**AC servo motor for machine tool feed axes**

**Who needs it and why**
- Machine tool builders need a motor to drive table and saddle ballscrews, directly or by belt.
- It must hold position at standstill and feed smoothly at low speed.
- It is a middle-priced product; 4,000 a year.

**Ratings**
- 23 N m at stall, 80 N m peak, 1,500 rpm, 2.8 kW.
- Three phases, eight poles; 142 V, 15 A at stall, 60 A peak.
- Cogging under 2 % of stall torque.
- Radial load up to 4.4 kN at the middle of the projecting shaft; 2.5 kN there for 20,000 hours at full speed.

**What it fits**
- Flange 174 mm square, four M12 bolts on a 200 mm circle, 114.3 mm pilot.
- Plain 35 mm shaft, ending 79 mm in front of the flange face.
- MIL-C-5015 connectors: shell 22 with four contacts for power, shell 20 with seventeen for signals.
- Built-in optical pulse coder: 5 V, 3,000 pulses a turn, index and four commutation signals.

**Limits**
- At most 380 mm behind the flange face.
- Body within the flange's square, connectors excepted; conduit fittings at most 200 mm above the axis.
- At most 40 kg with plugs.

**Environment and service**
- 40 °C air, no fan, splashed coolant, class F insulation.
- Overheating must reach the control as a signal.
- The coder must be replaceable without disturbing the motor's bearings.
- A later brake version needs a third connector position without new tooling.

**Making it**
- We are an electric motor maker. Dedicated tools must pay back at this volume, and final assembly is by hand with bench presses.

# The design

**What the ratings ask of the iron and copper**

Torque at standstill sets the size, because there is no fan and no airflow. With a rotor 116 mm across and 144 mm long, 23 N m is a shear of 23 / (2π × 0.058² × 0.144) = 7.6 kPa at the rotor's surface. That is modest, as it should be for a motor cooled only by its skin and its flange. The 80 N m peak is 26 kPa.

The rated 2.8 kW at 1,500 rpm needs 2,800 / 157 = 17.8 N m. That is below stall torque, so less copper loss leaves room for iron loss.

**The stack is the housing**

A finned tube round a circular stack is the usual layout. Inside a 174 mm square, a 5 mm tube wall cuts the stack from 173 to 164 mm. Torque goes roughly with diameter squared, so the stack would have to grow about 11 % longer. It would still fit, but it adds a machined part and a joint in the way of the heat.

I leave the tube out. An octagonal stack, 173 mm across flats, is the shell between two brackets. Its flats at 45° leave about 4 mm beside an M12 socket head on the mounting circle. Its corners hold eight holes at 86 mm radius, outside the slots.

Four holes take M8 tie bolts, tightened to 15 N m. The other four take knurled 10 mm rods with 6 mm dowel ends pressed into both brackets. These centre the parts and carry torque: at peak, 80 / (4 × 0.086) = 233 N each, or 8 MPa in a dowel. They also earth every sheet. Their shoulders stop 0.5 mm inside the stack, so the bolts clamp sheets and not rods.

**Enough flux from cheap magnets**

Rare-earth magnets would make a smaller rotor, but at a premium price. Ferrite on the rotor's surface has at most one pole pitch of face, π × 116 / 8 = 45.6 mm. Ferrite blocks standing like spokes give each pole two faces of 31 mm, 62 mm in all, so I use sixteen blocks of 31 × 17 × 71.5 mm in two rows.

Each rotor sheet is one stamping. Its poles stand on the hub by 0.8 mm necks, which saturate and so leak little flux. About 1 kg of pole and magnet at 42 mm radius pulls 1 × 0.042 × 157² = 1.04 kN. Over 0.8 × 144 mm that is 9 MPa.

Stainless rods tie the poles to two stainless end plates, which do not short the magnets. The plates are shrunk on the shaft. At the loosest fit on a 100 °C rotor each still holds about 60 N m, so the pair carries the 80 N m peak without a key.

**Winding and smoothness**

Twenty-four slots give one slot per pole and phase. Twelve coils of 22 turns use six 0.8 mm wires in parallel, 3.0 mm² in all, so 15 A is 5 A/mm². A phase has 88 turns of about 0.48 m, or 0.34 Ω hot. Three phases lose 3 × 15² × 0.34 = 230 W.

So few slots would cog. Cogging repeats every 15°, so I shift the rear half of the rotor by 7.5° against the front half, which cancels its main part. The rod holes lie 3.75° off the pole middles, and turning half the sheets over makes the shift with one die. Crowned pole faces reduce the rest.

**Carrying a belt's pull**

The load acts 66 mm ahead of the front bearing's centre, and the bearings are 223 mm apart. The front bearing therefore takes 1.30 times the load. At 2.5 kN that is 3.24 kN. A 6308 rated at 42.3 kN lasts (42.3 / 3.24)³ million turns, about 24,700 hours. A 6307 at 35.1 kN gives about 14,000 and fails.

At 4.4 kN the 35 mm shaft sees about 50 MPa in bending just before the bearing seat. In the retaining ring's groove 46 MPa, times a notch factor of about 3, makes 140 MPa; C45 stands some 200 MPa in rotating bending. Between the bearings it bows about 0.04 mm, against an air gap of 0.6 mm.

The front bearing is held both ways by shoulders and retaining rings, with a picked shim. The rear 6306 floats against a wave spring, so the shaft can grow with heat.

**Brackets that suit the volume**

The front bracket is sand-cast grey iron. In aluminium, a 90 mm bearing seat would open about 0.06 mm more than the bearing over 60 °C. The rear bracket carries less and has the more intricate shape, so it is gravity die cast in A356. A separate iron holder keeps the rear bearing's fit.

A blind pad on the rear bracket's slant is the brake connector's place. Only the connector is provided for; the brake itself is not laid out.

Stator and rotor sheets each come to 1.15 million a year, which calls for progressive dies. The cap is moulded in PBT-GF30, with one slide for the connector holes.

**A coder that does not feel the motor**

A disc on the motor's own shaft would save two bearings. But the stack may come out 0.25 mm long or short, and the gap from disc to mask is only 0.15 mm, so every disc would have to be set inside its own motor. The coder therefore has its own spindle, driven by an Oldham coupling with 0.5 mm of end room on each side.

A circlip and wave spring locate the spindle, so a push on the coupling goes into a bearing and not into the glass. The die-cast base has four 48° slots over eight holes 45° apart. It can be screwed down at any angle, so its commutation tracks can always be matched to the magnets.

**Leads, heat signal and seals**

Three 2.5 mm² leads run from the power receptacle to the coils. A fourth goes to a bare, faced boss in the rear bracket. A 140 °C thermostat sits where the coil ends of U and W cross, and a second, in series with it, is laced against V's. Their leads and a slack fifteen-core harness meet at the coder board.

A lip seal covers the front bearing, and gaskets lie under the cap and both receptacles. Bonded sheets, varnish and paint seal the stack.

**Order of assembly**

The rotor could enter from behind, through the 120 mm rear opening. The front bearing would then have to be pressed together inside the motor. Instead, the front bracket and both bearings go on the rotor at the bench, with an anvil directly under the shaft. The rotor then enters from the front, on a guide through the rear opening. The bearing holder, seal, coder and cap follow. To change the coder, one removes the cap, two plugs and four M4 screws; direct current holds the rotor while the new one is set.

**Check against the brief**

- **Stall torque:** to be tested; I estimate 23.9 N m at 15 A with magnets at 100 °C.
- **Peak torque:** to be tested. The estimate is 80 N m at 60 A, with no margin; saturation and demagnetising at 60 A must be worked out before release, and a shortfall needs a longer stack with fewer turns, as more turns' worth of flux would raise the back-EMF further. The mechanical path holds it, with 9.5 MPa in the shaft and 120 N m of grip in the end plates.
- **Voltage:** likely missed; 23.9 N m at 15 A means a back-EMF of about 145 V at 1,500 rpm, against 142 V. Ferrite loses about 0.2 % of its flux per kelvin, so that figure for magnets at 100 °C becomes 145 / 0.84 = 173 V at 20 °C, and the winding's own drop comes on top. One turn less per coil would already leave only 23.9 × 21 / 22 = 22.8 N m at 15 A, so before release I must ask the buyer: can the amplifier give about 173 V plus that drop, which is still to be worked out, or may full speed be lower? Until the answer comes, the model keeps its 22 turns a coil, which miss the 142 V.
- **2.8 kW and class F at 40 °C:** to be tested. The sides of the motor are about 0.17 m², so at 12 W/m²K they alone would rise about 115 °C at stall. At 100 °C they shed 0.17 × 12 × 60 = 122 W, so the machine must draw the other 110 W or so through the flange; whether it can is a question for the buyer. I expect the coder near 100 °C, so its parts are rated for 120 °C or more.
- **Cogging and smooth feed:** to be tested; about 1 % expected against 2 %, but ripple under load is still to be worked out.
- **Radial load:** 4.4 kN met in shaft and bearings (5.7 kN on a 6308 with a static rating of 24 kN), but held continuously it leaves only about 4,500 hours. At 2.5 kN the fatigue life is met, 24,700 hours against 20,000; grease life when hot is to be tested.
- **Mounting, shaft and connectors:** met: 174 mm flange, M12 holes on 200 mm, 114.3 mm pilot, 35 mm shaft ending at 79 mm, shells 22 and 20 with 4 and 17 pins.
- **Coder signals:** to be tested; the disc has every track asked for, and the harness has a core for each signal.
- **Length:** met, 340 mm of 380 mm behind the flange face.
- **Body and height:** met; of the body, only the power connector's pad leaves the 174 mm square, at 98 mm above the axis, and the fittings end 182 mm above it, of 200 mm.
- **Mass:** met, about 34.7 kg of 40 kg with plugs.
- **Coolant:** to be tested. The cap's seal is narrowest, about 2.5 mm, inside the bolt notches.
- **Overheat signal:** to be tested. Holding still, V can carry twice the current of U and W, and so make four times their heat, which a thermostat between those two would miss; V therefore has its own, and either one opens the circuit.
- **Coder replacement and third connector position:** met. The bearing holder has its own screws; the 36 mm pad takes a shell 18 flange (35 mm) once its recess is bored through and its holes are drilled at 27 mm, not 28.5 mm.
- **Middle price and tool payback:** not costed; dies and moulds need quotes before release.

design.py (build123d, millimetres) builds the pieces and their assembly, and ends with product, the parts list, where each made piece names the folder of its shop programs. Its other words: bodies: what moves as one, the first standing still; joins: how the copies of a body hold; joints: a tree, each at 0 in the pose drawn; cables: drawn only; order: each copy with the way it comes from, and how far; show: about six seconds of the product at work; stands: false if it is held, hung or bolted down; mounted: what a wall, door or bench holds; part_of: the larger machine; yearly: how many are made in a year; spec: the ratings, loads, sizes and flows of such a product; drives: what moves each axis; tools: tool points with their payload; tolerances: datums, sizes and fits that matter, by piece. Part 1 of 3:

FILE: design.py
"""AC servo motor for a machine tool's feed axis: 23 N m, 1500 rpm, eight poles, with an optical pulse coder.

Pieces are drawn about the motor's axis as seen from the rear: X right, Y up, Z from the flange face toward the cap.
"""
from collections import namedtuple
from functools import cache
from math import cos, degrees, radians, sin, sqrt, tan

from build123d import *


# ---- Frame
FLANGE, FLANGE_T, FLANGE_CORNER = 174, 17, 14
AXIS_HEIGHT = FLANGE / 2
MOUNT_CIRCLE, MOUNT_HOLE = 200, 13.5  # for M12 bolts
PILOT_D, PILOT_H = 114.3, 3.2  # the 4 1/2 inch register of a 174 frame
BODY_CORNER = 5
FRONT_L, REAR_L = 57, 88
TIE_R, TIE_ANGLE, ROD_ANGLE = 86, 22.5, 67.5  # tie bolts and spacer rods take turns in the eight corners
TIE_D, TIE_L, TIE_THREAD_L, TIE_HOLE = 8, 260, 28, 9
TIE_KNURLS, TIE_KNURL, TIE_KNURL_AT = 40, 0.1, 1  # round the heads: number, depth, start
LEAD_IN = 0.5

# ---- Stator
STACK_AF = 173
LAMINATION_T, LAMINATIONS, PACK_SHEETS = 0.5, 288, 24  # bonded packs; sheets are added or left out until the pressed stack is within 0.25 of its length
STACK_L = LAMINATIONS * LAMINATION_T
REAR_AT = FRONT_L + STACK_L
REAR_FACE = REAR_AT + REAR_L
BORE_D, SLOTS, TOOTH_W = 117.2, 24, 7.6
SLOT_MOUTH, SLOT_SHOULDER, SLOT_TOP, SLOT_BOTTOM, SLOT_CORNER = 2.2, 0.5, 60, 76, 2
ROD_D, ROD_HOLE = 10, 9.95  # the rods' straight knurl bites into every sheet
ROD_END_D, ROD_END_L, DOWEL_PRESS, DOWEL_MOUTH = 6, 8, 0.01, 0.3  # m6 in H7
ROD_SHORT = 0.5  # each shoulder stays inside the stack, so that the tie bolts clamp the sheets
PAPER_T, PAPER_TRIM, LINER_OVERHANG, VARNISH = 0.3, 0.2, 3, 0.03  # liners and wedges, whose legs are trimmed within 0.2
WEDGE_LEG, WEDGE_CORNER = 4.5, 0.8  # its legs lap inside the liner's
TURNS, COIL_SPAN, COIL_END, COIL_NECK, COIL_CORNER = 22, 45, 34, 5, 12  # each coil spans one pole
COIL_CLEAR = 3  # from an arch down to the coil sides of the other phases
TIER_R, TIER_T, TIER_PITCH = 61.3, 4.2, 4.8  # the phases' coil ends lie in three tiers
PHASES = {"U": (112.5, 2), "V": (142.5, 1), "W": (82.5, 0)}  # angle of the first coil, tier
SEPARATOR_T, SEPARATOR_ARC, SEPARATOR_PROUD, LACING_W, LACING_T = 0.5, 350, 2, 3, 0.4
SEPARATOR_H = COIL_END + SEPARATOR_PROUD - COIL_NECK
THERMOSTAT, THERMOSTAT_ANGLE, V_THERMOSTAT_ANGLE = (3.2, 7, 20), 2, 64.5  # where the ends of U and W cross, and outside V's, under the edge of a lacing
POUCH_WALL, POUCH_FOOT, POUCH_NECK = 0.5, 2, 6  # the thermostat's sleeve, and how far it runs on past the case
NAMEPLATE_W, NAMEPLATE_L, NAMEPLATE_T, NAMEPLATE_CORNER = 53, 58, 0.4, 1

# ---- Bearings and retaining rings
Bearing = namedtuple("Bearing", "bore outside width inner_rim outer_rim")
FRONT_BEARING = Bearing(40, 90, 23, 56, 78)  # 6308
REAR_BEARING = Bearing(30, 72, 19, 44, 62)  # 6306
CODER_BEARING = Bearing(10, 22, 6, 14, 19)  # 6900
FRONT_BEARING_AT, REAR_BEARING_AT = 15, 240
SEAT_PRESS, SEAT_SLIDE, SEAT_PUSH = 0.01, 0.02, 0.01  # k5 on the shaft, H7 round the bearings, g5 on the coder's shaft
Ring = namedtuple("Ring", "groove groove_w t width")
BORE_RING, SHAFT_RING = Ring(93.5, 3.15, 3, 7.6), Ring(37.5, 1.85, 1.75, 4.4)  # DIN 472 90, DIN 471 40
CODER_BORE_RING, CODER_SHAFT_RING = Ring(23, 1.1, 1, 2), Ring(9.6, 1.1, 1, 1.8)  # DIN 472 22, DIN 471 10
FRONT_SHIM, CODER_SHIM = (70, 90, 0.5), (10, 16, 0.5)  # DIN 988: bore, outside, thickness
BORE_RING_AT = FRONT_BEARING_AT - FRONT_SHIM[2] - BORE_RING.t  # the shim is picked so that the ring just enters, against its groove's front wall
Wave = namedtuple("Wave", "outside bore t room free newtons")
REAR_SPRING, CODER_SPRING, SPRING_PRELOAD = Wave(71, 62, 0.8, 3, 5.4, 150), Wave(13.6, 10.3, 0.2, 0.4, 0.7, 15), 0.2

# ---- Front bracket
FRONT_PARTING, SAND_DRAFT, SAND_STOCK, SAND_FILLET = 6, 1, 2.5, 3
FRONT_ROOM_D, FRONT_FLOOR, FRONT_HUB_D, FRONT_HUB_TOP, FRONT_SHOULDER_D = 157, 14, 105, 43, 80
TIE_RECESS_D, TIE_RECESS, TIE_THREAD_END = 10, 3, 23
FLANGE_BREAK, HOLE_BREAK = 0.5, 0.3  # edges broken round the flange face and at the mouths of its holes
SEAL_D, SEAL_T, SEAL_WELL_D = 105, 10, 52
SEAL_PRESS, SEAL_LIP_PRESS = 0.3, 0.8  # the rubber's grip in the bore and on the shaft
SEAL_RINGS, SEAL_RIBS, SEAL_POCKET = ((43, 47.5, 9), (33.5, 37.5, 20)), 12, 0.6  # inner radius, outer radius, first rib

# ---- Rear bracket, from its face on the stack
REAR_PARTING, DIE_DRAFT, CORE_DRAFT, REAR_STOCK = 65, 0.6, 1.5, 1.5  # the flats lean a little from the parting
REAR_ROOM_AF, REAR_WEB, REAR_OPENING, TIE_LOBE_R, ROD_LOBE_R, NOTCH_WALL = 166, 5, 120, 7.5, 6, 3.5
NOTCH_W, NOTCH_EDGE = 16, 2  # at the floor; the draft opens it to 17
POWER_AT, POWER_PAD, POWER_PAD_TOP, POWER_HOLE = 67, 42, 98, 33
SPARE_AT, SPARE_ANGLE, SPARE_PAD, SPARE_TOP, SPARE_RECESS_D, SPARE_RECESS, SPARE_PITCH = 64, 135, 36, 98, 29, 12, 28.5
PAD_CORNER, PAD_DRAFT, PAD_BLEND, PAD_THREAD, SPARE_MOUTH = 2, 1.5, 1.5, 8, 0.6
HOLDER_SCREW_R, HOLDER_SCREW_ANGLE, HOLDER_THREAD, BOSS_D, BOSS_L = 67.5, 45, 11, 12, 17
EARTH_R, EARTH_ANGLE, EARTH_BOSS_D, EARTH_BOSS_L, EARTH_THREAD = 68, 330, 11, 19, 9
EARTH_FACE = (EARTH_R - EARTH_BOSS_D / 2, EARTH_R + EARTH_BOSS_D / 2)  # the boss is faced between these radii, and kept free of paint
GROMMET_R, GROMMET_D = 68.5, 8
CAP_THREAD = 11
TAP_RUN_OUT = 3  # drilled below each blind thread

# ---- Bearing holder, from the rear bracket's face
HOLDER_D, HOLDER_T, HOLDER_PARTING, SPIGOT_L, SPIGOT_WALL, SPIGOT_PLAY = 146, 7, 1, 6, 6, 0.08
HOLDER_HUB_D, HOLDER_NOSE, HOLDER_LEDGE_D, HOLDER_LEDGE_T, HOLDER_NOTCH, HOLDER_HOLE = 84, -52, 60, 5, 14, 6.6
HOLDER_SEAT = REAR_BEARING_AT + REAR_BEARING.width + REAR_SPRING.room - REAR_FACE

# ---- Shaft and rotor
SHAFT_D, SHAFT_OUT, SHAFT_CHAMFER, CENTRE_D = 35, 79, 1, 7
SEAT_START, COLLAR_D = 9, 49
PACK_D, PACK_RUN_ON, PLATE_SHRINK, PACK_PLAY = 40, 3, 0.05, 0.04  # one ground seat: the end plates are shrunk on, the sheets bonded
RELIEF_W, RELIEF_DEPTH = 2, 0.3  # for the grinding wheel at each shoulder
NECK_D, STUB_D, STUB_AT, SHAFT_END, STUB_CENTRE_D, FLAT_DEPTH, FLAT_L = 38, 10, 260, 271, 4, 0.5, 8
POLES, ROTOR_D, CROWN_R, LIP_GAP = 8, 116, 36, 14
SKEW = 180 / SLOTS  # half a slot between the rotor's two halves; with the crowned poles it leaves 1 % of cogging
MAGNET_H, MAGNET_T, MAGNET_L, BOND = 31, 17, 71.5, 0.15  # sized to give the stall torque at 100 C
LIP_R, ROOT_R, HUB_R, NECK_W, WINDOW_CORNER = 54.5, 27, 21.7, 0.8, 0.3  # each pole stands on the hub by a neck that saturates
MAGNET_STOP_W, MAGNET_STOP_R = 3, LIP_R - MAGNET_H - 2 * BOND  # a stop on the hub keeps each magnet out at its lips while the epoxy sets
ROTOR_ROD_D, ROTOR_ROD_R, ROTOR_ROD_HOLE, ROTOR_ROD_PLAY = 6, 45, 6.1, 0.03
PLATE_D, PLATE_T, BALANCE_D, BALANCE_R = 112, 8, 8, 48  # M8 set screws go into the balancing holes as each rotor needs them
PACK_START, PACK_END = FRONT_L - PLATE_T, REAR_AT + PLATE_T
PACK_SEAT = PACK_D + PLATE_SHRINK

# ---- Pulse coder, from its face on the holder
CODER_AT = REAR_FACE + HOLDER_T
COUPLING_D, COUPLING_HUB_L, TONGUE_W, TONGUE_H, SLIDER_L, COUPLING_GAP = 25, 9, 6, 4, 9.6, 0.5
BASE_D, BASE_T, BASE_PILOT_L, BASE_PILOT_WALL, BASE_DRAFT, DIE_STOCK = 110, 3.5, 3, 3, 2, 0.6
BASE_WALL_D, BASE_WALL_T, BASE_HUB_D, BASE_HUB_TOP = 83, 2.8, 29, 10.5
CODER_SCREW_R, CODER_SCREW_ANGLE, CODER_SLOT_W = 49, 45, 4.5
CODER_HOLES, CODER_SLOT_ARC = 8, 48  # each slot spans more than two neighbouring holes of the holder, so the coder can be screwed down at any angle
CODER_RING_AT = 3.5
CODER_SHAFT_AT = SHAFT_END + SLIDER_L + 2 * COUPLING_GAP - CODER_AT
CODER_SPRING_AT = CODER_RING_AT + CODER_BORE_RING.t + CODER_BEARING.width
HUB_AT = CODER_SPRING_AT + CODER_SPRING.room
HUB_D, HUB_T, HUB_NOSE_D, HUB_NOSE, HUB_L = 26, 3, 14, 0.6, 6.6
DISC_D, DISC_BORE, DISC_PLAY, DISC_T, MASK_GAP, MASK, MASK_T = 70, 16, 0.03, 1.5, 0.15, 13, 0.5
DISC_AT = HUB_AT + HUB_NOSE + HUB_T
MASK_AT = DISC_AT + DISC_T + MASK_GAP
TRACK_R, LAMP_D, LAMP_H, LAMP_BOSS_D, LAMP_BOSS_TOP, LAMP_SLOT = 28, 10, 8, 15, 9, 4
BOARD_AT, BOARD_D, BOARD_T, BOARD_SCREW_R, BOARD_SCREW_ANGLE, BOARD_HOLE = 20, 88, 1.6, 40, 45, 3.2
POST_D, POST_THREAD = 6.5, 7
CARRIER_W, CARRIER_L, CARRIER_WINDOW, PEG_D, PEG_PITCH, PEG_HOLE = 16, 15, 10, 2, 13, 2.1
MASK_SEAT, MASK_PLAY = 0.3, 0.05  # the mask lies in a pocket of the carrier
CARRIER_GAP = 0.25  # the pegs slide in the board until they are bonded
CARRIER_H = BOARD_AT - CARRIER_GAP - MASK_AT - MASK_T
SOCKET_PITCH, SOCKET_DEPTH, SOCKET_H, SOCKET_WALL, PLUG_L, PLUG_REACH = 2, 9.4, 6.4, 0.8, 10, 9  # Molex DuraClik, side entry
SOCKETS = {"Harness": (15, 180, 33), "Thermostat": (2, 0, 37), "Lamp": (2, 270, 37)}  # ways, angle, radius

# ---- Cap, from its gasket
GASKET_T, GASKET_SET = 1, 0.8  # nitrile under the receptacles, free and squeezed
SPONGE_T, SPONGE_SET, SPONGE_BORE = 1.5, 1, 148  # closed-cell nitrile under the cap, whose four feet set the squeeze
CAP_AT = REAR_FACE + SPONGE_SET
CAP_L, CAP_AF, CAP_WALL, CAP_DRAFT, CAP_EDGE = 50, 158, 2.8, 1.5, 3.5
SCALLOP_R, SCALLOP_BLEND = 6.5, 6
NOTCH_COVER = 4.5  # the wall at the tie bolts, thick enough to seal inside their notches
RIM_AF, RIM_H, RIM_T, LIP_T, RIB_T, RIB_PITCH = 172, 6, 3, 2, 1.6, 17
CAP_HOLE, CAP_BOSS_D, STUD_D, STUD_H = 5.5, 10, 7.5, 8.5
SPRUE_D, SPRUE_DIMPLE_D = 6, 14
SIGNAL_AT, SIGNAL_PAD, SIGNAL_PAD_TOP, SIGNAL_WALL, SIGNAL_DRAFT, SIGNAL_HOLE = 28, 41, 81, 3.5, 0.5, 29.5
NUT_PLATE, NUT_PLATE_T = 36, 3

# ---- Connectors to MIL-C-5015, from the underside of the receptacle's flange
Shell = namedtuple("Shell", "flange pitch thread barrel nut back body body_af nut_af conduit contacts pin")
POWER = Shell(41, 31.8, 34.9, 31, 40, 33, 34, 35, 35, 26, ((4, 9),), 3.6)  # shell 22, 1 3/8-18 UNEF
SIGNAL = Shell(38, 29.4, 31.8, 28, 36.5, 29, 30, 31, 29, 21, ((1, 0), (6, 5), (10, 9.5)), 1.6)  # shell 20, 1 1/4-18 UNEF
SHELL_PITCH = 25.4 / 18
SHELL_T, SHELL_CORNER, SHELL_HOLE, SHELL_TOP, BARREL_L, CUP_L = 2.4, 4, 3.4, 22, 10, 4
SHELL_GASKET_EDGE, SHELL_GASKET_HOLE = 4.7, 3.2
PLUG_NUT, PLUG_KNURL, PLUG_RING, PLUG_TOP, KNURLS = (5.5, 26.5), (11, 21.5), (28, 37), 49, 72
WIRE_ANGLES, WIRE_HOLE, WIRE_SCOOP = (65, 185, 305), 1.8, (6, 2.4, 1.2)  # for locking wire, in the coupling nut's rim; the scoop's length, height and depth
FITTING_HEX, FITTING_NUT, FITTING_THREAD_L, CONDUIT_TOP = (61.5, 67), (68.5, 83), 8, 100


# ======== Sketches and features that several pieces share

def polar(r, angle):
    return r * cos(radians(angle)), r * sin(radians(angle))


def round_about(r, first, count=4):
    return [polar(r, first + 360 * k / count) for k in range(count)]


def square(pitch):
    return [(sx * pitch / 2, sy * pitch / 2) for sx, sy in ((1, 1), (-1, 1), (-1, -1), (1, -1))]


def slope(length, angle):
    return length * tan(radians(angle))


def outline(points, plane=Plane.XY):
    """A polygon; a third number at a corner is its radius."""
    with BuildSketch(plane) as sketch:
        corners = [p[:2] for p in points]
        if sum(a[0] * b[1] - a[1] * b[0] for a, b in zip(corners, corners[1:] + corners[:1])) < 0:
            corners.reverse()
        Polygon(*corners, align=None)
        for x, y, r in (p for p in points if len(p) == 3):
            fillet(sketch.vertices().sort_by_distance((x, y, 0))[0], r)
    return sketch.sketch


def half_section(points):
    """(radius, z) corners, to be revolved about Z."""
    return outline(points, Plane.XZ)


def octagon(across_flats, corner, z=0):
    with BuildSketch(Plane.XY.offset(z)) as sketch:
        RegularPolygon(across_flats / 2, 8, major_radius=False, rotation=22.5)
        fillet(sketch.vertices(), corner)
    return sketch.sketch


def scalloped(across_flats, at_ties, at_rods, blend, z=0):
    """An octagon with a hollow round each corner's bolt or rod."""
    with BuildSketch(Plane.XY.offset(z)) as sketch:
        RegularPolygon(across_flats / 2, 8, major_radius=False, rotation=22.5)
        for first, scallop in ((TIE_ANGLE, at_ties), (ROD_ANGLE, at_rods)):
            with PolarLocations(TIE_R, 4, first):
                Circle(scallop, mode=Mode.SUBTRACT)
        fillet(sketch.vertices(), blend)
    return sketch.sketch


def radial_plane(angle, r, z):
    """Faces outward at that angle; its y runs along the motor."""
    return Plane((*polar(r, angle), z), x_dir=(*polar(1, angle + 90), 0), z_dir=(*polar(1, angle), 0))


def blind_hole(d, depth, drill=None, mouth=0.0):
    """A hole down from z = 0 with a countersunk mouth; the drill runs on below it and leaves its point."""
    drill = drill or d
    end = depth + TAP_RUN_OUT
    top = [(d / 2 + mouth, 0), (d / 2, -mouth)] if mouth else [(d / 2, 0)]
    step = [(d / 2, -depth), (drill / 2, -depth)] if drill < d else []
    with BuildPart() as hole:
        revolve(half_section([(0, 0), *top, *step, (drill / 2, -end), (0, -end - slope(drill / 2, 31))]), Axis.Z)
    return hole.part


def cone(d, length, draft):
    """A core pin or boss that narrows along +Z from z = 0."""
    return Solid.make_cone(d / 2, d / 2 - slope(length, draft), length)


FLIP = Rot(180, 0, 0)
TAP_DRILL = {3: 2.5, 4: 3.3, 5: 4.2, 6: 5, 8: 6.8}
REAM_STOCK = 0.2


# ======== Stator

def slot_corners(inset=0.0, top=SLOT_TOP):
    """One side of a slot between parallel teeth, from its top to its bottom."""
    half = 180 / SLOTS
    return [(x, slope(x, half) - (TOOTH_W / 2 + inset) / cos(radians(half))) for x in (top, SLOT_BOTTOM - inset)]


def slot_section(inset, top):
    (x0, y0), (x1, y1) = slot_corners(inset, top)
    return outline([(x0, -y0), (x1, -y1, SLOT_CORNER - inset), (x1, y1, SLOT_CORNER - inset), (x0, y0)])


def slot_punch():
    """The slot with its mouth, which runs on into the bore."""
    (x0, y0), (x1, y1) = slot_corners()
    side = [(BORE_D / 2 - 1, SLOT_MOUTH / 2), (x0 - SLOT_SHOULDER, SLOT_MOUTH / 2), (x0, y0), (x1, y1, SLOT_CORNER)]
    return [(p[0], -p[1], *p[2:]) for p in side] + side[::-1]


def make_lamination():
    with BuildPart() as part:
        with BuildSketch():
            add(octagon(STACK_AF, BODY_CORNER))
            Circle(BORE_D / 2, mode=Mode.SUBTRACT)
            slot = outline(slot_punch())
            with PolarLocations(0, SLOTS):
                add(slot, mode=Mode.SUBTRACT)
            with PolarLocations(TIE_R, 4, TIE_ANGLE):
                Circle(TIE_HOLE / 2, mode=Mode.SUBTRACT)
            with PolarLocations(TIE_R, 4, ROD_ANGLE):
                Circle(ROD_HOLE / 2, mode=Mode.SUBTRACT)
        extrude(amount=LAMINATION_T)
    return part.part


def rod_end():
    """(radius, z) from the tip of the front dowel to the knurled body."""
    end, c = (ROD_END_D + DOWEL_PRESS) / 2, LEAD_IN
    return [(end - c, -ROD_END_L), (end, c - ROD_END_L), (end, ROD_SHORT), (ROD_D / 2 - c, ROD_SHORT), (ROD_D / 2, ROD_SHORT + c)]


def make_spacer_rod():
    """Tight in every sheet and in both brackets: it centres the stack and bonds each sheet to earth."""
    half = [(0, -ROD_END_L), *rod_end()]
    with BuildPart() as part:
        revolve(half_section(half + [(r, STACK_L - z) for r, z in half[::-1]]), Axis.Z)
    return part.part


WEDGE_INSET, WEDGE_TOP, WEDGE_END = 2 * VARNISH + PAPER_T, SLOT_TOP + VARNISH, SLOT_TOP + WEDGE_LEG


def wedge_section(inset, end):
    """The wedge's outside, or what lies inset further in, as far down the slot as end."""
    (x0, y0), (x1, y1) = (slot_corners(WEDGE_INSET + inset, x)[0] for x in (WEDGE_TOP + inset, end))
    return outline([(x0, -y0, WEDGE_CORNER - inset), (x1, -y1), (x1, y1), (x0, y0, WEDGE_CORNER - inset)])


def folded_paper(outer, inner):
    with BuildPart() as part:
        with BuildSketch(Plane.XY.offset(-LINER_OVERHANG)):
            add(outer)
            add(inner, mode=Mode.SUBTRACT)
        extrude(amount=STACK_L + 2 * LINER_OVERHANG)
    return part.part


def make_slot_liner():
    return folded_paper(slot_section(VARNISH, SLOT_TOP + PAPER_TRIM), slot_section(VARNISH + PAPER_T, SLOT_TOP - 1))


def make_slot_wedge():
    """A cap that closes the liner."""
    return folded_paper(wedge_section(0, WEDGE_END), wedge_section(PAPER_T, WEDGE_END + 1))


def make_coil(tier):
    """Two sides in slots one pole apart, and an arch at each end in its phase's tier."""
    r = TIER_R + tier * TIER_PITCH
    side = slot_section(WEDGE_INSET, WEDGE_END + PAPER_TRIM) + wedge_section(PAPER_T + VARNISH, WEDGE_END + 1)
    outer, window = (2 * (r + TIER_T / 2) * sin(radians(COIL_SPAN / 2 + k * 3.2)) for k in (1, -1))
    with BuildPart() as part:
        with BuildSketch(Plane.YZ.offset(r / 2)):
            with Locations((0, STACK_L / 2)):
                RectangleRounded(outer, STACK_L + 2 * COIL_END, COIL_CORNER)
                RectangleRounded(window, STACK_L + 2 * (COIL_NECK + COIL_CLEAR), 2, mode=Mode.SUBTRACT)
                Rectangle(2 * outer, STACK_L + 2 * COIL_NECK - 2, mode=Mode.SUBTRACT)
        extrude(amount=r)
        revolve(half_section([(r, -STACK_L), (r + TIER_T, -STACK_L), (r + TIER_T, 2 * STACK_L), (r, 2 * STACK_L)]), Axis.Z, mode=Mode.INTERSECT)
        with BuildSketch(Plane.XY.offset(-COIL_NECK)):
            add([Rot(0, 0, k * COIL_SPAN / 2) * side for k in (1, -1)])
        extrude(amount=STACK_L + 2 * COIL_NECK)
    return part.part


def separator_radius(tier):
    return TIER_R + tier * TIER_PITCH + (TIER_T + TIER_PITCH - SEPARATOR_T) / 2


def make_phase_separator(tier):
    """A band of glass cloth round that tier of coil ends, which stands out past the copper at both edges."""
    r, half = separator_radius(tier), SEPARATOR_H / 2
    with BuildPart() as part:
        revolve(half_section([(r, -half), (r + SEPARATOR_T, -half), (r + SEPARATOR_T, half), (r, half)]), Axis.Z, SEPARATOR_ARC)
    return part.part


def make_lacing():
    width = 2 * TIER_PITCH + TIER_T + 0.2
    with BuildPart() as part:
        with BuildSketch(Plane.XZ):
            Rectangle(width, SEPARATOR_H)
            offset(amount=LACING_T)
            Rectangle(width, SEPARATOR_H, mode=Mode.SUBTRACT)
        extrude(amount=LACING_W / 2, both=True)
    return part.part


def make_thermostat():
    with BuildPart() as part:
        with BuildSketch():
            RectangleRounded(*THERMOSTAT[:2], 1)
        extrude(amount=-THERMOSTAT[2])
    return part.part


def make_thermostat_sleeve():
    """Sealed below the case; it parts the contact's circuit from the winding by reinforced insulation."""
    thick, wide, long = THERMOSTAT
    with BuildPart() as part:
        with BuildSketch(Plane.XY.offset(POUCH_NECK)):
            RectangleRounded(thick + 2 * POUCH_WALL, wide + 2 * POUCH_WALL, 1 + POUCH_WALL)
        extrude(amount=-(POUCH_NECK + long + POUCH_FOOT))
        with BuildSketch(Plane.XY.offset(POUCH_NECK)):
            RectangleRounded(thick, wide, 1)
        extrude(amount=-(POUCH_NECK + long), mode=Mode.SUBTRACT)
    return part.part


def make_nameplate():
    with BuildPart() as part:
        with BuildSketch():
            RectangleRounded(NAMEPLATE_W, NAMEPLATE_L, NAMEPLATE_CORNER)
        extrude(amount=NAMEPLATE_T)
    return part.part


# ======== Front bracket

@cache
def front_casting():
    """The sand casting, with its stock and without its cored bore."""
    stock, top = SAND_STOCK, FRONT_L + SAND_STOCK
    with BuildSketch(Plane.XY.offset(FRONT_PARTING)) as flange:
        RectangleRounded(FLANGE, FLANGE, FLANGE_CORNER)
    with BuildPart() as blends:
        flat = FLANGE / 2 - slope(FLANGE_T - FRONT_PARTING, SAND_DRAFT)
        foot = [(flat - 4, FLANGE_T - 1), (flat + 12, FLANGE_T - 1), (flat + 12, FLANGE_T), (flat, FLANGE_T, SAND_FILLET - 1),
                (flat - slope(10, SAND_DRAFT), FLANGE_T + 10), (flat - 4, FLANGE_T + 10)]
        for angle in range(45, 360, 90):
            extrude(Rot(0, 0, angle) * half_section(foot), slope(flat, 22.5) - 2, both=True)
        extrude(flange.sketch, top, taper=SAND_DRAFT, mode=Mode.INTERSECT)
    with BuildPart() as part:
        extrude(flange.sketch, FLANGE_T - FRONT_PARTING, taper=SAND_DRAFT)
        extrude(octagon(FLANGE, BODY_CORNER, FRONT_PARTING), top - FRONT_PARTING, taper=SAND_DRAFT)
        add(blends.part)
        extrude(-flange.sketch.face(), FRONT_PARTING + stock, taper=SAND_DRAFT)
        pilot = PILOT_D / 2 + stock
        revolve(half_section([(0, -stock - PILOT_H), (pilot, -stock - PILOT_H), (pilot + 0.5, -stock, 2), (pilot + 5, -stock), (pilot + 5, 0), (0, 0)]), Axis.Z)
        # the room for the coil ends, round the bearing's hub
        wall, hub = FRONT_ROOM_D / 2, FRONT_HUB_D / 2
        revolve(half_section([(0, top), (0, FRONT_HUB_TOP), (hub, FRONT_HUB_TOP, 2), (hub + slope(FRONT_HUB_TOP - FRONT_FLOOR, 2), FRONT_FLOOR, 4),
                              (wall - slope(top - FRONT_FLOOR, 1.5), FRONT_FLOOR, 4), (wall, top)]), Axis.Z, mode=Mode.SUBTRACT)
    return part.part


def front_bore():
    """(radius, z) from the pilot's face inward: seal seat, bearing seat, shoulder."""
    seal, seat, c = SEAL_D / 2, (FRONT_BEARING.outside + SEAT_SLIDE) / 2, LEAD_IN
    floor, shoulder = SEAL_T - PILOT_H, FRONT_BEARING_AT + FRONT_BEARING.width
    return [(seal + c, -PILOT_H), (seal, 2 * c - PILOT_H), (seal, floor), (seat + c, floor), (seat, floor + c), (seat, shoulder),
            (FRONT_SHOULDER_D / 2, shoulder), (FRONT_SHOULDER_D / 2, FRONT_HUB_TOP + 1)]


FACE_INSET = slope(FRONT_PARTING, SAND_DRAFT) + FLANGE_BREAK  # what draft and chamfer take off each side of the flange face
FACE_W, FACE_CORNER = FLANGE - 2 * FACE_INSET, FLANGE_CORNER - FACE_INSET


def make_front_bracket():
    pilot, far = PILOT_D / 2, FLANGE
    with BuildPart() as part:
        add(front_casting())
        # turned: flange face, pilot, the face on the stack, the bores and the ring's groove
        revolve(half_section([(0, -PILOT_H), (pilot - LEAD_IN, -PILOT_H), (pilot, LEAD_IN - PILOT_H), (pilot, 0), (far, 0), (far, FRONT_L), (0, FRONT_L)]),
                Axis.Z, mode=Mode.INTERSECT)
        revolve(half_section([(0, -PILOT_H), *front_bore(), (0, FRONT_HUB_TOP + 1)]), Axis.Z, mode=Mode.SUBTRACT)
        with Locations((0, 0, BORE_RING_AT + BORE_RING.groove_w / 2)):
            Cylinder(BORE_RING.groove / 2, BORE_RING.groove_w, mode=Mode.SUBTRACT)
        with PolarLocations(MOUNT_CIRCLE / 2, 4, 45):
            Hole(MOUNT_HOLE / 2)
        # the tie bolts' threads open into the flange face
        tie = [(0, 0), (TIE_RECESS_D / 2, 0), (TIE_RECESS_D / 2, TIE_RECESS), (TIE_D / 2, TIE_RECESS + slope((TIE_RECESS_D - TIE_D) / 2, 31)), (TIE_D / 2, TIE_THREAD_END),
               (TIE_HOLE / 2, TIE_THREAD_END + slope((TIE_HOLE - TIE_D) / 2, 31)), (TIE_HOLE / 2, FRONT_L), (0, FRONT_L)]
        for x, y in round_about(TIE_R, TIE_ANGLE):
            revolve(Pos(x, y) * half_section(tie), Axis((x, y, 0), (0, 0, 1)), mode=Mode.SUBTRACT)
        dowel = blind_hole(ROD_END_D, ROD_END_L, mouth=DOWEL_MOUTH)
        with Locations(*[(x, y, FRONT_L) for x, y in round_about(TIE_R, ROD_ANGLE)]):
            add(dowel, mode=Mode.SUBTRACT)
        # the cut edges that a hand meets are broken
        top = FRONT_L + 1
        with BuildSketch(Plane.XY.offset(top), mode=Mode.PRIVATE) as bevel:
            RectangleRounded(FACE_W + 2 * top, FACE_W + 2 * top, FACE_CORNER + top)
        extrude(-bevel.sketch.face(), top + PILOT_H + 1, taper=45, mode=Mode.INTERSECT)
        mouths = part.edges().filter_by(GeomType.CIRCLE).filter_by(lambda edge: edge.is_closed and edge.radius < MOUNT_HOLE)
        chamfer([edge for edge in mouths if round(edge.center().Z) in (0, FLANGE_T)], HOLE_BREAK)
    return part.part


# ======== Rear bracket

POWER_PLANE = radial_plane(90, POWER_PAD_TOP, POWER_AT)
SPARE_PLANE = radial_plane(SPARE_ANGLE, SPARE_TOP, SPARE_AT)
WEB_AT = REAR_L - REAR_WEB


def pad_outline(size, centre, rear):
    """A pad seen from above, drafted both ways from the parting; y is measured from its centre."""
    half, widest = size / 2, REAR_PARTING - centre
    side = [(half - slope(half + widest, PAD_DRAFT), -half, PAD_CORNER), (half, widest, 40), (half - slope(rear - widest, PAD_DRAFT), rear, PAD_CORNER)]
    return side + [(-p[0], *p[1:]) for p in side[::-1]]


POWER_PAD_OUTLINE = pad_outline(POWER_PAD, POWER_AT, POWER_PAD / 2 + 2 * PAD_CORNER + REAR_STOCK)
SPARE_PAD_OUTLINE = pad_outline(SPARE_PAD, SPARE_AT, SPARE_PAD / 2)


@cache
def rear_room():
    """The inside, which the die's core forms: an octagon less the bolt lobes and the bosses on the web."""
    with BuildPart() as room:
        extrude(scalloped(REAR_ROOM_AF, TIE_LOBE_R, ROD_LOBE_R, 3.5, -REAR_STOCK), WEB_AT + REAR_STOCK, taper=CORE_DRAFT)
        fillet(room.edges().group_by(Axis.Z)[-1], 1.5)
        for spots, d, length in ((round_about(TIE_R, TIE_ANGLE), NOTCH_W + 2 * NOTCH_WALL + 1, REAR_L - REAR_PARTING + NOTCH_WALL),
                                 (round_about(HOLDER_SCREW_R, HOLDER_SCREW_ANGLE), BOSS_D, BOSS_L), ([polar(EARTH_R, EARTH_ANGLE)], EARTH_BOSS_D, EARTH_BOSS_L + REAR_STOCK)):
            with Locations(*[Pos(x, y, WEB_AT) * FLIP for x, y in spots]):
                add(cone(d, length - REAR_WEB, 2.5), mode=Mode.SUBTRACT)
    return room.part


@cache
def rear_outside():
    """The solid outer body with its two connector pads and the notches for the tie bolts' heads."""
    parting = octagon(FLANGE, BODY_CORNER, REAR_PARTING)
    with BuildSketch(Plane.XY.offset(REAR_PARTING)) as notched:
        add(octagon(FLANGE, BODY_CORNER))
        with PolarLocations(TIE_R + NOTCH_W / 2, 4, TIE_ANGLE):
            SlotCenterToCenter(NOTCH_W, NOTCH_W, mode=Mode.SUBTRACT)
        fillet(notched.vertices().filter_by(lambda v: FLANGE / 2 + 2 < Vector(v).length < FLANGE / 2 + 5), NOTCH_EDGE)
    with BuildPart() as body:
        extrude(-parting.face(), REAR_PARTING + REAR_STOCK, taper=DIE_DRAFT)
        extrude(notched.sketch, REAR_L - REAR_PARTING + 10, taper=2 * DIE_DRAFT)
        for pad, plane in ((POWER_PAD_OUTLINE, POWER_PLANE), (SPARE_PAD_OUTLINE, SPARE_PLANE)):
            extrude(outline(pad, plane), -16)
            fillet(body.edges(Select.NEW), PAD_BLEND)
        split(bisect_by=Plane.XY.offset(REAR_L + REAR_STOCK), keep=Keep.BOTTOM)
    return body.part


def rear_cores():
    """The power receptacle's hole, and the blind recess where a brake's receptacle would sit."""
    r = SPARE_RECESS_D / 2
    with BuildPart() as recess:
        revolve(half_section([(0, 0), (r, 0), (r - slope(SPARE_RECESS, 2), -SPARE_RECESS, PAD_BLEND), (0, -SPARE_RECESS)]), Axis.Z)
    return [POWER_PLANE.location * FLIP * cone(POWER_HOLE + 1, 22, 2), SPARE_PLANE.location * recess.part]


@cache
def rear_casting():
    with BuildPart() as part:
        add(rear_outside())
        add(rear_room(), mode=Mode.SUBTRACT)
        for core in rear_cores():
            add(core, mode=Mode.SUBTRACT)
    return part.part


def make_rear_bracket():
    bore, c = REAR_OPENING / 2, LEAD_IN
    with BuildPart() as part:
        add(rear_casting())
        # turned: the earth boss, both faces and the opening, which is wider than the rotor
        (r0, r1), earth = EARTH_FACE, REAR_L - EARTH_BOSS_L
        revolve(half_section([(r0, 0), (r1, 0), (r1, earth), (r0, earth)]), Axis.Z, mode=Mode.SUBTRACT)
        revolve(half_section([(bore, 0), (FLANGE, 0), (FLANGE, REAR_L), (bore + c, REAR_L), (bore, REAR_L - c)]), Axis.Z, mode=Mode.INTERSECT)
        with PolarLocations(TIE_R, 4, TIE_ANGLE):
            Cylinder(TIE_HOLE / 2, 2 * REAR_L, mode=Mode.SUBTRACT)
        with Locations((GROMMET_R, 0, REAR_L)):
            Hole(GROMMET_D / 2, 2 * REAR_WEB)
        holes = [(blind_hole(ROD_END_D, ROD_END_L, mouth=DOWEL_MOUTH), [Pos(*p) * FLIP for p in round_about(TIE_R, ROD_ANGLE)]),
                 (blind_hole(5, CAP_THREAD, TAP_DRILL[5]), [Pos(*p, REAR_L) for p in round_about(TIE_R, ROD_ANGLE)]),
                 (blind_hole(6, HOLDER_THREAD, TAP_DRILL[6]), [Pos(*p, REAR_L) for p in round_about(HOLDER_SCREW_R, HOLDER_SCREW_ANGLE)]),
                 (blind_hole(4, EARTH_THREAD, TAP_DRILL[4]), [Pos(*polar(EARTH_R, EARTH_ANGLE), REAR_L - EARTH_BOSS_L) * FLIP]),
                 (blind_hole(3, PAD_THREAD, TAP_DRILL[3]), [POWER_PLANE.location * Pos(*p) for p in square(POWER.pitch)]),
                 (blind_hole(3, PAD_THREAD, TAP_DRILL[3], SPARE_MOUTH), [SPARE_PLANE.location * Pos(*p) for p in square(SPARE_PITCH)])]
        for hole, places in holes:
            with Locations(*places):
                add(hole, mode=Mode.SUBTRACT)
    return part.part


# ======== Bearing holder

@cache
def holder_casting():
    """The sand casting, parted at its rim, with its stock and without its cored bore."""
    s, hub, spigot = SAND_STOCK, HOLDER_HUB_D / 2, REAR_OPENING / 2
    rim, nose = HOLDER_D / 2 + s, HOLDER_NOSE - s
    with BuildPart() as part:
        revolve(half_section([(0, nose), (hub, nose), (hub + slope(-nose, 1.5), 0, SAND_FILLET), (spigot - SPIGOT_WALL - 0.5, 0, SAND_FILLET),
                              (spigot - SPIGOT_WALL, -SPIGOT_L - s), (spigot + s, -SPIGOT_L - s), (spigot + s + 0.5, -s, SAND_FILLET), (rim + 0.3, -s),
                              (rim + 0.5, HOLDER_PARTING), (rim, HOLDER_T + s), (0, HOLDER_T + s)]), Axis.Z)
    return part.part


def holder_bore():
    """(radius, z) from the nose to the rear face: bearing seat, the spring's ledge, the coder's register."""
    seat, ledge, c = (REAR_BEARING.outside + SEAT_SLIDE) / 2, HOLDER_LEDGE_D / 2, LEAD_IN
    return [(seat + 2 * c, HOLDER_NOSE), (seat, HOLDER_NOSE + 2 * c), (seat, HOLDER_SEAT), (ledge, HOLDER_SEAT), (ledge, HOLDER_SEAT + HOLDER_LEDGE_T),
            (seat, HOLDER_SEAT + HOLDER_LEDGE_T), (seat, HOLDER_T - c), (seat + c, HOLDER_T)]


def make_bearing_holder():
    spigot, rim, c = (REAR_OPENING - SPIGOT_PLAY) / 2, HOLDER_D / 2, LEAD_IN
    clear = spigot - SPIGOT_WALL - 4
    with BuildPart() as part:
        add(holder_casting())
        revolve(half_section([*holder_bore(), (rim - c, HOLDER_T), (rim, HOLDER_T - c), (rim, 0), (spigot, 0), (spigot, c - SPIGOT_L), (spigot - c, -SPIGOT_L),
                              (clear, -SPIGOT_L), (clear, HOLDER_NOSE)]), Axis.Z, mode=Mode.INTERSECT)
        with BuildSketch():
            with Locations((GROMMET_R + HOLDER_NOTCH / 2, 0)):
                SlotCenterToCenter(HOLDER_NOTCH, HOLDER_NOTCH)
            with PolarLocations(HOLDER_SCREW_R, 4, HOLDER_SCREW_ANGLE):
                Circle(HOLDER_HOLE / 2)
        extrude(amount=HOLDER_T, mode=Mode.SUBTRACT)
        with PolarLocations(CODER_SCREW_R, CODER_HOLES, CODER_SCREW_ANGLE):
            Cylinder(4 / 2, 3 * HOLDER_T, mode=Mode.SUBTRACT)
    return part.part


# ======== Shaft and rotor

def shaft_steps(stock=0.0):
    """(radius, z) from the output end to the collar, and from the coder's end to the collar; stock is left on what is ground."""
    out, seat, pack, rear, stub = (SHAFT_D / 2 + stock, (FRONT_BEARING.bore + SEAT_PRESS) / 2 + stock, PACK_SEAT / 2 + stock,
                                   (REAR_BEARING.bore + SEAT_PRESS) / 2 + stock, (STUB_D - SEAT_SLIDE) / 2)
    c, shoulder, collar, pack_end = SHAFT_CHAMFER, FRONT_BEARING_AT + FRONT_BEARING.width, COLLAR_D / 2, PACK_END + PACK_RUN_ON
    front = [(SHAFT_D / 2 - c, -SHAFT_OUT), (out, c + stock - SHAFT_OUT), (out, SEAT_START - 1), (seat - stock - 1, SEAT_START), (seat, SEAT_START + 1 + stock), (seat, shoulder),
             (collar, shoulder)]
    back = [(stub - LEAD_IN, SHAFT_END), (stub, SHAFT_END - LEAD_IN), (stub, STUB_AT), (rear - stock - c, STUB_AT), (rear, STUB_AT - c - stock), (rear, REAR_BEARING_AT),
            (NECK_D / 2, REAR_BEARING_AT), (NECK_D / 2, pack_end + c), (pack, pack_end - stock), (pack, PACK_START), (collar, PACK_START)]
    return front, back


SHAFT_GROOVES = {"circlip": (SHAFT_RING.groove, FRONT_BEARING_AT - SHAFT_RING.t, SHAFT_RING.groove_w),  # diameter, start, width
                 "front relief": (FRONT_BEARING.bore - 2 * RELIEF_DEPTH, FRONT_BEARING_AT + FRONT_BEARING.width - RELIEF_W, RELIEF_W),
                 "pack relief": (PACK_D - 2 * RELIEF_DEPTH, PACK_START, RELIEF_W),
                 "rear relief": (REAR_BEARING.bore - 2 * RELIEF_DEPTH, REAR_BEARING_AT, RELIEF_W)}


def make_shaft():
    front, back = shaft_steps()
    centres = [(0, SHAFT_END - slope(STUB_CENTRE_D / 2, 60)), (STUB_CENTRE_D / 2, SHAFT_END)], [(CENTRE_D / 2, -SHAFT_OUT), (0, slope(CENTRE_D / 2, 60) - SHAFT_OUT)]
    with BuildPart() as part:
        revolve(half_section(centres[0] + back + front[::-1] + centres[1]), Axis.Z)
        for d, start, width in SHAFT_GROOVES.values():
            revolve(half_section([(d / 2, start), (COLLAR_D, start), (COLLAR_D, start + width), (d / 2, start + width)]), Axis.Z, mode=Mode.SUBTRACT)
        with Locations((STUB_D / 2, 0, SHAFT_END)):
            Box(2 * FLAT_DEPTH, STUB_D, 2 * FLAT_L, mode=Mode.SUBTRACT)
    return part.part


def magnet_window():
    """The room between two poles, along X: from the magnet's stop on the hub past their necks and flanks, and out between their lips."""
    half, flank, c = 180 / POLES, MAGNET_T / 2 + BOND, WINDOW_CORNER
    neck = [a + b for a, b in zip(polar(ROOT_R, half), polar(NECK_W / 2, half - 90))]
    side = [(MAGNET_STOP_R, MAGNET_STOP_W / 2, c), (HUB_R, MAGNET_STOP_W / 2, c),
            (HUB_R, slope(HUB_R, half) - NECK_W / 2 / cos(radians(half)), c), (*neck, c), (neck[0] + slope(neck[1] - flank, half), flank, c),
            (LIP_R, flank, c), (LIP_R, LIP_GAP / 2), (ROTOR_D / 2, LIP_GAP / 2)]
    return [(x, -y, *radius) for x, y, *radius in side] + side[::-1]


def make_rotor_lamination():
    """Eight crowned poles on a hub. The rods' holes lie half the skew off the poles' middles, and the rear half of the pack is turned over."""
    with BuildPart() as part:
        with BuildSketch():
            with PolarLocations(ROTOR_D / 2 - CROWN_R, POLES):
                Circle(CROWN_R)
            window = outline(magnet_window())
            with PolarLocations(0, POLES, 180 / POLES):
                add(window, mode=Mode.SUBTRACT)
            Circle((PACK_SEAT + PACK_PLAY) / 2, mode=Mode.SUBTRACT)
            with PolarLocations(ROTOR_ROD_R, POLES, SKEW / 2):
                Circle(ROTOR_ROD_HOLE / 2, mode=Mode.SUBTRACT)
        extrude(amount=LAMINATION_T)
    return part.part


def make_rotor_rod():
    """Takes one pole's torque to both end plates."""
    with BuildPart() as part:
        Cylinder(ROTOR_ROD_D / 2, PACK_END - PACK_START, align=(Align.CENTER, Align.CENTER, Align.MIN))
        chamfer(part.edges().filter_by(GeomType.CIRCLE), LEAD_IN)
    return part.part


def make_magnet():
    with BuildPart() as part:
        Box(MAGNET_H, MAGNET_T, MAGNET_L, align=(Align.MIN, Align.CENTER, Align.MIN))
        chamfer(part.edges().filter_by(Axis.Z), LEAD_IN)
    return part.part


def make_end_plate():
    bore, rim, c = PACK_D / 2, PLATE_D / 2, LEAD_IN
    with BuildPart() as part:
        revolve(half_section([(bore + c, 0), (rim, 0), (rim, PLATE_T), (bore, PLATE_T), (bore, c)]), Axis.Z)
        with PolarLocations(ROTOR_ROD_R, POLES):
            Hole((ROTOR_ROD_D + ROTOR_ROD_PLAY) / 2)
        with PolarLocations(BALANCE_R, POLES, 180 / POLES):
            Hole(BALANCE_D / 2)
    return part.part


# ======== Bearings, rings, spring and seal

def make_inner_ring(bearing):
    bore, rim, w = bearing.bore / 2, bearing.inner_rim / 2, bearing.width
    with BuildPart() as part:
        revolve(half_section([(bore, 0), (rim, 0), (rim, w), (bore, w)]), Axis.Z)
        with Locations((0, 0, w / 2)):
            Torus(*ball_track(bearing), mode=Mode.SUBTRACT)
    return part.part


def ball_track(bearing):
    return (bearing.bore + bearing.outside) / 4, (bearing.outside - bearing.bore) * 0.15


def make_outer_ring(bearing):
    """With the track of its balls, and its seals below the ring's faces."""
    lip, rim, r, w = bearing.inner_rim / 2 + 0.05, bearing.outer_rim / 2, bearing.outside / 2, bearing.width
    c, (track, ball) = w / 20, ball_track(bearing)
    with BuildPart() as part:
        revolve(half_section([(lip, c), (rim, c), (rim, 0), (r - c, 0), (r, c), (r, w - c), (r - c, w), (rim, w), (rim, w - c), (lip, w - c)]), Axis.Z)
        with Locations((0, 0, w / 2)):
            Torus(track, ball - 0.05)
    return part.part


def make_retaining_ring(ring, inside):
    """Widest at its back and tapering to two lugs at the gap."""
    r, way, shift = ring.groove / 2, -1 if inside else 1, ring.width / 4
    free = r + way * (ring.width - shift)
    lugs = [polar(r + way * ring.width * 0.55, 90 + k * (24 if inside else 20)) for k in (1, -1)]
    with BuildPart() as part:
        with BuildSketch():
            with Locations((0, 0 if inside else -shift)):
                Circle(max(r, free))
            with Locations((0, shift if inside else 0)):
                Circle(min(r, free), mode=Mode.SUBTRACT)
            with Locations(*lugs):
                Circle(ring.width * 0.5)
                Circle(ring.width * 0.2, mode=Mode.SUBTRACT)
            with Locations((0, r)):
                Rectangle(r * (0.55 if inside else 0.3), 3 * ring.width, mode=Mode.SUBTRACT)
        extrude(amount=ring.t)
    return part.part


def make_wave_spring(spring):
    r, rise = spring.outside / 2, (spring.room + SPRING_PRELOAD - spring.t) / 2
    grid = [1.05 * r * k / 4 for k in range(-4, 5)]
    waves = Face.make_surface_from_array_of_points([[(x, y, rise * (x ** 3 - 3 * x * y * y) / r ** 3 - spring.t / 2) for x in grid] for y in grid], tol=0.001)
    with BuildPart() as part:
        add(Solid.extrude(waves, (0, 0, spring.t)))
        revolve(half_section([(spring.bore / 2, -9), (r, -9), (r, 9), (spring.bore / 2, 9)]), Axis.Z, mode=Mode.INTERSECT)
    return part.part


def make_oil_seal():
    r, well, lip = (SEAL_D + SEAL_PRESS) / 2, SEAL_WELL_D / 2, SHAFT_D / 2
    with BuildPart() as part:
        revolve(half_section([(well, 0), (r - 0.6, 0), (r, 0.6), (r, SEAL_T), (r - 3, SEAL_T), (r - 3, 3.5), (well + 3, 3.5), (well + 3, 7.5), (lip + 3, 7.5),
                              (lip + 2, 9), (lip + 0.6, 9), (lip - SEAL_LIP_PRESS / 2, 7.2), (lip + 0.8, 4.5), (lip + 0.1, 2), (lip + 1.5, 1.5), (lip + 3.5, 5), (well - 0.5, 5)]), Axis.Z)
        for inner, outer, first in SEAL_RINGS:
            with BuildSketch():
                Circle(outer)
                Circle(inner, mode=Mode.SUBTRACT)
                with PolarLocations((inner + outer) / 2, SEAL_RIBS, first):
                    Rectangle(outer - inner + 1, 1.2, mode=Mode.SUBTRACT)
            extrude(amount=SEAL_POCKET, mode=Mode.SUBTRACT)
    return part.part

# ======== Pulse coder

def make_coupling_hub():
    with BuildPart() as part:
        Cylinder(COUPLING_D / 2, COUPLING_HUB_L + TONGUE_H, align=(Align.CENTER, Align.CENTER, Align.MIN))
        with Locations(*[(0, k * (COUPLING_D + TONGUE_W) / 2, COUPLING_HUB_L + TONGUE_H) for k in (1, -1)]):
            Box(2 * COUPLING_D, COUPLING_D, 2 * TONGUE_H, mode=Mode.SUBTRACT)
        Hole(STUB_D / 2)
        with BuildSketch(Plane.YZ):
            with Locations((0, COUPLING_HUB_L / 2)):
                Circle(4 / 2)
        extrude(amount=COUPLING_D, mode=Mode.SUBTRACT)
    return part.part


def make_coupling_slider():
    with BuildPart() as part:
        Cylinder(COUPLING_D / 2, SLIDER_L, align=(Align.CENTER, Align.CENTER, Align.MIN))
        with Locations(Pos(0, 0, 0), Pos(0, 0, SLIDER_L) * Rot(0, 0, 90)):
            Box(2 * COUPLING_D, TONGUE_W, 2 * TONGUE_H, mode=Mode.SUBTRACT)
    return part.part


BASE_PILOT_D, BASE_BORE = REAR_BEARING.outside - SPIGOT_PLAY, CODER_BEARING.outside + SEAT_SLIDE
BASE_WALL_TOP = BOARD_AT - 1


@cache
def base_casting():
    """The die casting with its stock, parted at the top of its flange; the hub's bore is cored."""
    s, lean = DIE_STOCK, lambda h: slope(h, BASE_DRAFT)
    rim, wall, hub, pilot, bore = BASE_D / 2 + s, BASE_WALL_D / 2, BASE_HUB_D / 2, BASE_PILOT_D / 2, BASE_BORE / 2 - s
    rise, foot = BASE_WALL_TOP - BASE_T, -BASE_PILOT_L - s
    with BuildPart() as part:
        revolve(half_section([(bore - lean(BASE_HUB_TOP - BASE_T), BASE_T), (bore, foot), (hub, foot), (hub + 0.3, 0.5, 1), (pilot - BASE_PILOT_WALL - 0.3, 0.5, 1), (pilot - BASE_PILOT_WALL, foot),
                              (pilot + s, foot), (pilot + s + 0.2, -s, 1), (rim - 0.2, -s), (rim, BASE_T), (wall, BASE_T, 1), (wall - lean(rise), BASE_WALL_TOP),
                              (wall - BASE_WALL_T, BASE_WALL_TOP), (wall - BASE_WALL_T - lean(rise), BASE_T, 1), (hub + 0.4, BASE_T, 1), (hub, BASE_HUB_TOP),
                              (bore, BASE_HUB_TOP)]), Axis.Z)
        with Locations(*[(x, y, BASE_T) for x, y in round_about(BOARD_SCREW_R, BOARD_SCREW_ANGLE)]):
            add(cone(POST_D + 2 * lean(rise), BOARD_AT + s - BASE_T, BASE_DRAFT))
        # the lamp's seat, and the way for its lead out through the wall
        with Locations((0, -TRACK_R, BASE_T)):
            add(cone(LAMP_BOSS_D + 0.5, LAMP_BOSS_TOP - BASE_T, 3))
        with Locations(Pos(0, -TRACK_R, LAMP_BOSS_TOP) * FLIP):
            add(cone(LAMP_D + 0.7, LAMP_BOSS_TOP - BASE_T, 3), mode=Mode.SUBTRACT)
        half = LAMP_SLOT / 2
        extrude(outline([(-half, BASE_T), (half, BASE_T), (half + slope(rise + 1, 3), BOARD_AT), (-half - slope(rise + 1, 3), BOARD_AT)], Plane.XZ.offset(TRACK_R)),
                wall + 2 - TRACK_R, mode=Mode.SUBTRACT)
        # slots let the coder be turned until its tracks agree with the magnets
        for k in range(4):
            with BuildSketch(Plane.XY.offset(-s)) as slot:
                with BuildLine(mode=Mode.PRIVATE) as path:
                    CenterArc((0, 0), CODER_SCREW_R, CODER_SCREW_ANGLE + 90 * k - CODER_SLOT_ARC / 2, CODER_SLOT_ARC)
                SlotArc(path.wire(), CODER_SLOT_W + 0.4)
            extrude(slot.sketch, BASE_T + s, taper=3, mode=Mode.SUBTRACT)
    return part.part


def make_coder_base():
    pilot, bore, c = BASE_PILOT_D / 2, BASE_BORE / 2, 0.3
    with BuildPart() as part:
        add(base_casting())
        revolve(half_section([(bore + c, -BASE_PILOT_L), (pilot - c, -BASE_PILOT_L), (pilot, c - BASE_PILOT_L), (pilot, 0), (BASE_D / 2, 0), (BASE_D / 2, BOARD_AT),
                              (bore + c, BOARD_AT), (bore + c, BASE_HUB_TOP), (bore, BASE_HUB_TOP - c), (bore, c - BASE_PILOT_L)]), Axis.Z, mode=Mode.INTERSECT)
        with Locations((0, 0, CODER_RING_AT + CODER_BORE_RING.t / 2)):
            Cylinder(CODER_BORE_RING.groove / 2, CODER_BORE_RING.groove_w, mode=Mode.SUBTRACT)
        thread = blind_hole(3, POST_THREAD + 1, TAP_DRILL[3])
        with Locations(*[(x, y, BOARD_AT) for x, y in round_about(BOARD_SCREW_R, BOARD_SCREW_ANGLE)]):
            add(thread, mode=Mode.SUBTRACT)
    return part.part


CODER_SHAFT_D, CODER_SHAFT_L = CODER_BEARING.bore - SEAT_PUSH, HUB_AT + HUB_L - CODER_SHAFT_AT
CODER_CLIP_AT = CODER_RING_AT - CODER_BEARING.width - CODER_SHIM[2] - CODER_SHAFT_RING.t  # the shim is picked so that the wave spring has its room


def coder_shaft_steps(stock=0.0):
    """(radius, z) from the coupling's end to the hub's rim, and from the disc's end to that rim; stock is left on what is ground."""
    seat, pilot, c = CODER_SHAFT_D / 2 + stock, (DISC_BORE - DISC_PLAY) / 2 + stock, LEAD_IN
    nose, face = HUB_AT - CODER_SHAFT_AT, DISC_AT - CODER_SHAFT_AT + stock
    front = [(seat - stock - c, 0), (seat, c + stock), (seat, nose), (HUB_NOSE_D / 2, nose), (HUB_NOSE_D / 2, nose + HUB_NOSE), (HUB_D / 2, nose + HUB_NOSE)]
    back = [(pilot - stock - c, CODER_SHAFT_L), (pilot, CODER_SHAFT_L - c - stock), (pilot, face), (HUB_D / 2, face)]
    return front, back


CODER_GROOVES = {"circlip": (CODER_SHAFT_RING.groove, CODER_CLIP_AT - CODER_SHAFT_AT, CODER_SHAFT_RING.groove_w),  # diameter, start, width
                 "relief": (CODER_SHAFT_RING.groove, HUB_AT - CODER_SHAFT_AT - CODER_SHAFT_RING.groove_w, CODER_SHAFT_RING.groove_w)}


def make_coder_shaft():
    """In one piece with the disc's hub. Both inner rings slide on it, and a wave spring under the hub's nose holds it against its circlip, so a push on the coupling cannot bring the disc onto the mask."""
    front, back = coder_shaft_steps()
    with BuildPart() as part:
        revolve(half_section([(0, 0), *front, *back[::-1], (0, CODER_SHAFT_L)]), Axis.Z)
        for d, start, width in CODER_GROOVES.values():
            revolve(half_section([(d / 2, start), (HUB_D, start), (HUB_D, start + width), (d / 2, start + width)]), Axis.Z, mode=Mode.SUBTRACT)
        with Locations((STUB_D / 2, 0, 0)):
            Box(2 * FLAT_DEPTH, STUB_D, 2 * FLAT_L, mode=Mode.SUBTRACT)
    return part.part


def make_code_disc():
    with BuildPart() as part:
        with BuildSketch():
            Circle(DISC_D / 2)
            Circle(DISC_BORE / 2, mode=Mode.SUBTRACT)
        extrude(amount=DISC_T)
    return part.part


def make_mask():
    with BuildPart() as part:
        Box(MASK, MASK, MASK_T, align=(Align.CENTER, Align.CENTER, Align.MIN))
    return part.part


def make_mask_carrier():
    """A frame round the photodiodes, from the board's underside down to the mask."""
    with BuildPart() as part:
        with BuildSketch(mode=Mode.PRIVATE) as frame:
            RectangleRounded(CARRIER_W, CARRIER_L, 1.5)
        extrude(-frame.sketch.face(), CARRIER_H + MASK_SEAT, taper=1.5)
        with BuildSketch(Plane.XY.offset(-CARRIER_H)):
            Rectangle(MASK + MASK_PLAY, MASK + MASK_PLAY)
        extrude(amount=-MASK_SEAT, mode=Mode.SUBTRACT)
        with BuildSketch(Plane.XY.offset(-CARRIER_H)):
            RectangleRounded(CARRIER_WINDOW, CARRIER_WINDOW, 1)
        extrude(amount=CARRIER_H, taper=1.5, mode=Mode.SUBTRACT)
        with GridLocations(PEG_PITCH, 0, 2, 1):
            add(cone(PEG_D, BOARD_T + CARRIER_GAP, 1))
    return part.part


def make_lamp():
    r = LAMP_D / 2
    with BuildPart() as part:
        revolve(half_section([(0, 0), (r, 0), (r, LAMP_H, 2), (0, LAMP_H)]), Axis.Z)
    return part.part


def make_coder_board():
    with BuildPart() as part:
        with BuildSketch():
            Circle(BOARD_D / 2)
            with PolarLocations(BOARD_SCREW_R, 4, BOARD_SCREW_ANGLE):
                Circle(BOARD_HOLE / 2, mode=Mode.SUBTRACT)
            with Locations((PEG_PITCH / 2, -TRACK_R), (-PEG_PITCH / 2, -TRACK_R)):
                Circle(PEG_HOLE / 2, mode=Mode.SUBTRACT)
        extrude(amount=BOARD_T)
    return part.part


def plug_section(ways, play):
    """Across the mouth; the rib on top keys the plug."""
    width = (ways + 2) * SOCKET_PITCH - 2 * SOCKET_WALL
    with BuildSketch(Plane.YZ.offset(PLUG_REACH - PLUG_L)) as sketch:
        with Locations((0, SOCKET_WALL)):
            Rectangle(width, SOCKET_H - 2 * SOCKET_WALL, align=(Align.CENTER, Align.MIN))
            Rectangle(width - 3 + play, SOCKET_H - SOCKET_WALL, align=(Align.CENTER, Align.MIN))
    return sketch.sketch


def make_board_socket(ways):
    """The mouth faces +X."""
    mouth = plug_section(ways, 0.2)
    with BuildPart() as part:
        Box(SOCKET_DEPTH, (ways + 2) * SOCKET_PITCH, SOCKET_H, align=(Align.CENTER, Align.CENTER, Align.MIN))
        extrude(mouth, PLUG_L, mode=Mode.SUBTRACT)
    return part.part


def make_board_plug(ways):
    section = plug_section(ways, 0)
    with BuildPart() as part:
        extrude(section, PLUG_L)
    return part.part


# ======== Cap and gaskets

SIGNAL_PLANE = Plane(Pos(0, SIGNAL_PAD_TOP, SIGNAL_AT) * Rot(-90 + SIGNAL_DRAFT, 0, 0))  # the pad leans with the mould's draft


def signal_pad(width, top, start, end):
    """The pad's sections across the cap, top below its face, lofted along it from start to end."""
    y = lambda z: SIGNAL_PAD_TOP - top - slope(z - SIGNAL_AT, SIGNAL_DRAFT)
    ends = [Pos(0, 0, z) * outline([(-w, 60), (w, 60), (w, y(z), 1), (-w, y(z), 1)]) for z in (start, end) for w in [width / 2 - slope(z - SIGNAL_AT, 1)]]
    with BuildPart() as pad:
        loft(ends, ruled=True)
    return pad.part


@cache
def cap_room():
    with BuildPart() as room:
        extrude(scalloped(CAP_AF - 2 * CAP_WALL, SCALLOP_R + NOTCH_COVER, SCALLOP_R + CAP_WALL, SCALLOP_BLEND - CAP_WALL + 1), CAP_L - CAP_WALL, taper=CAP_DRAFT)
        fillet(room.edges().group_by(Axis.Z)[-1], 1)
        add(signal_pad(NUT_PLATE + 1.6, SIGNAL_WALL, 0, CAP_L - CAP_WALL))
    return room.part
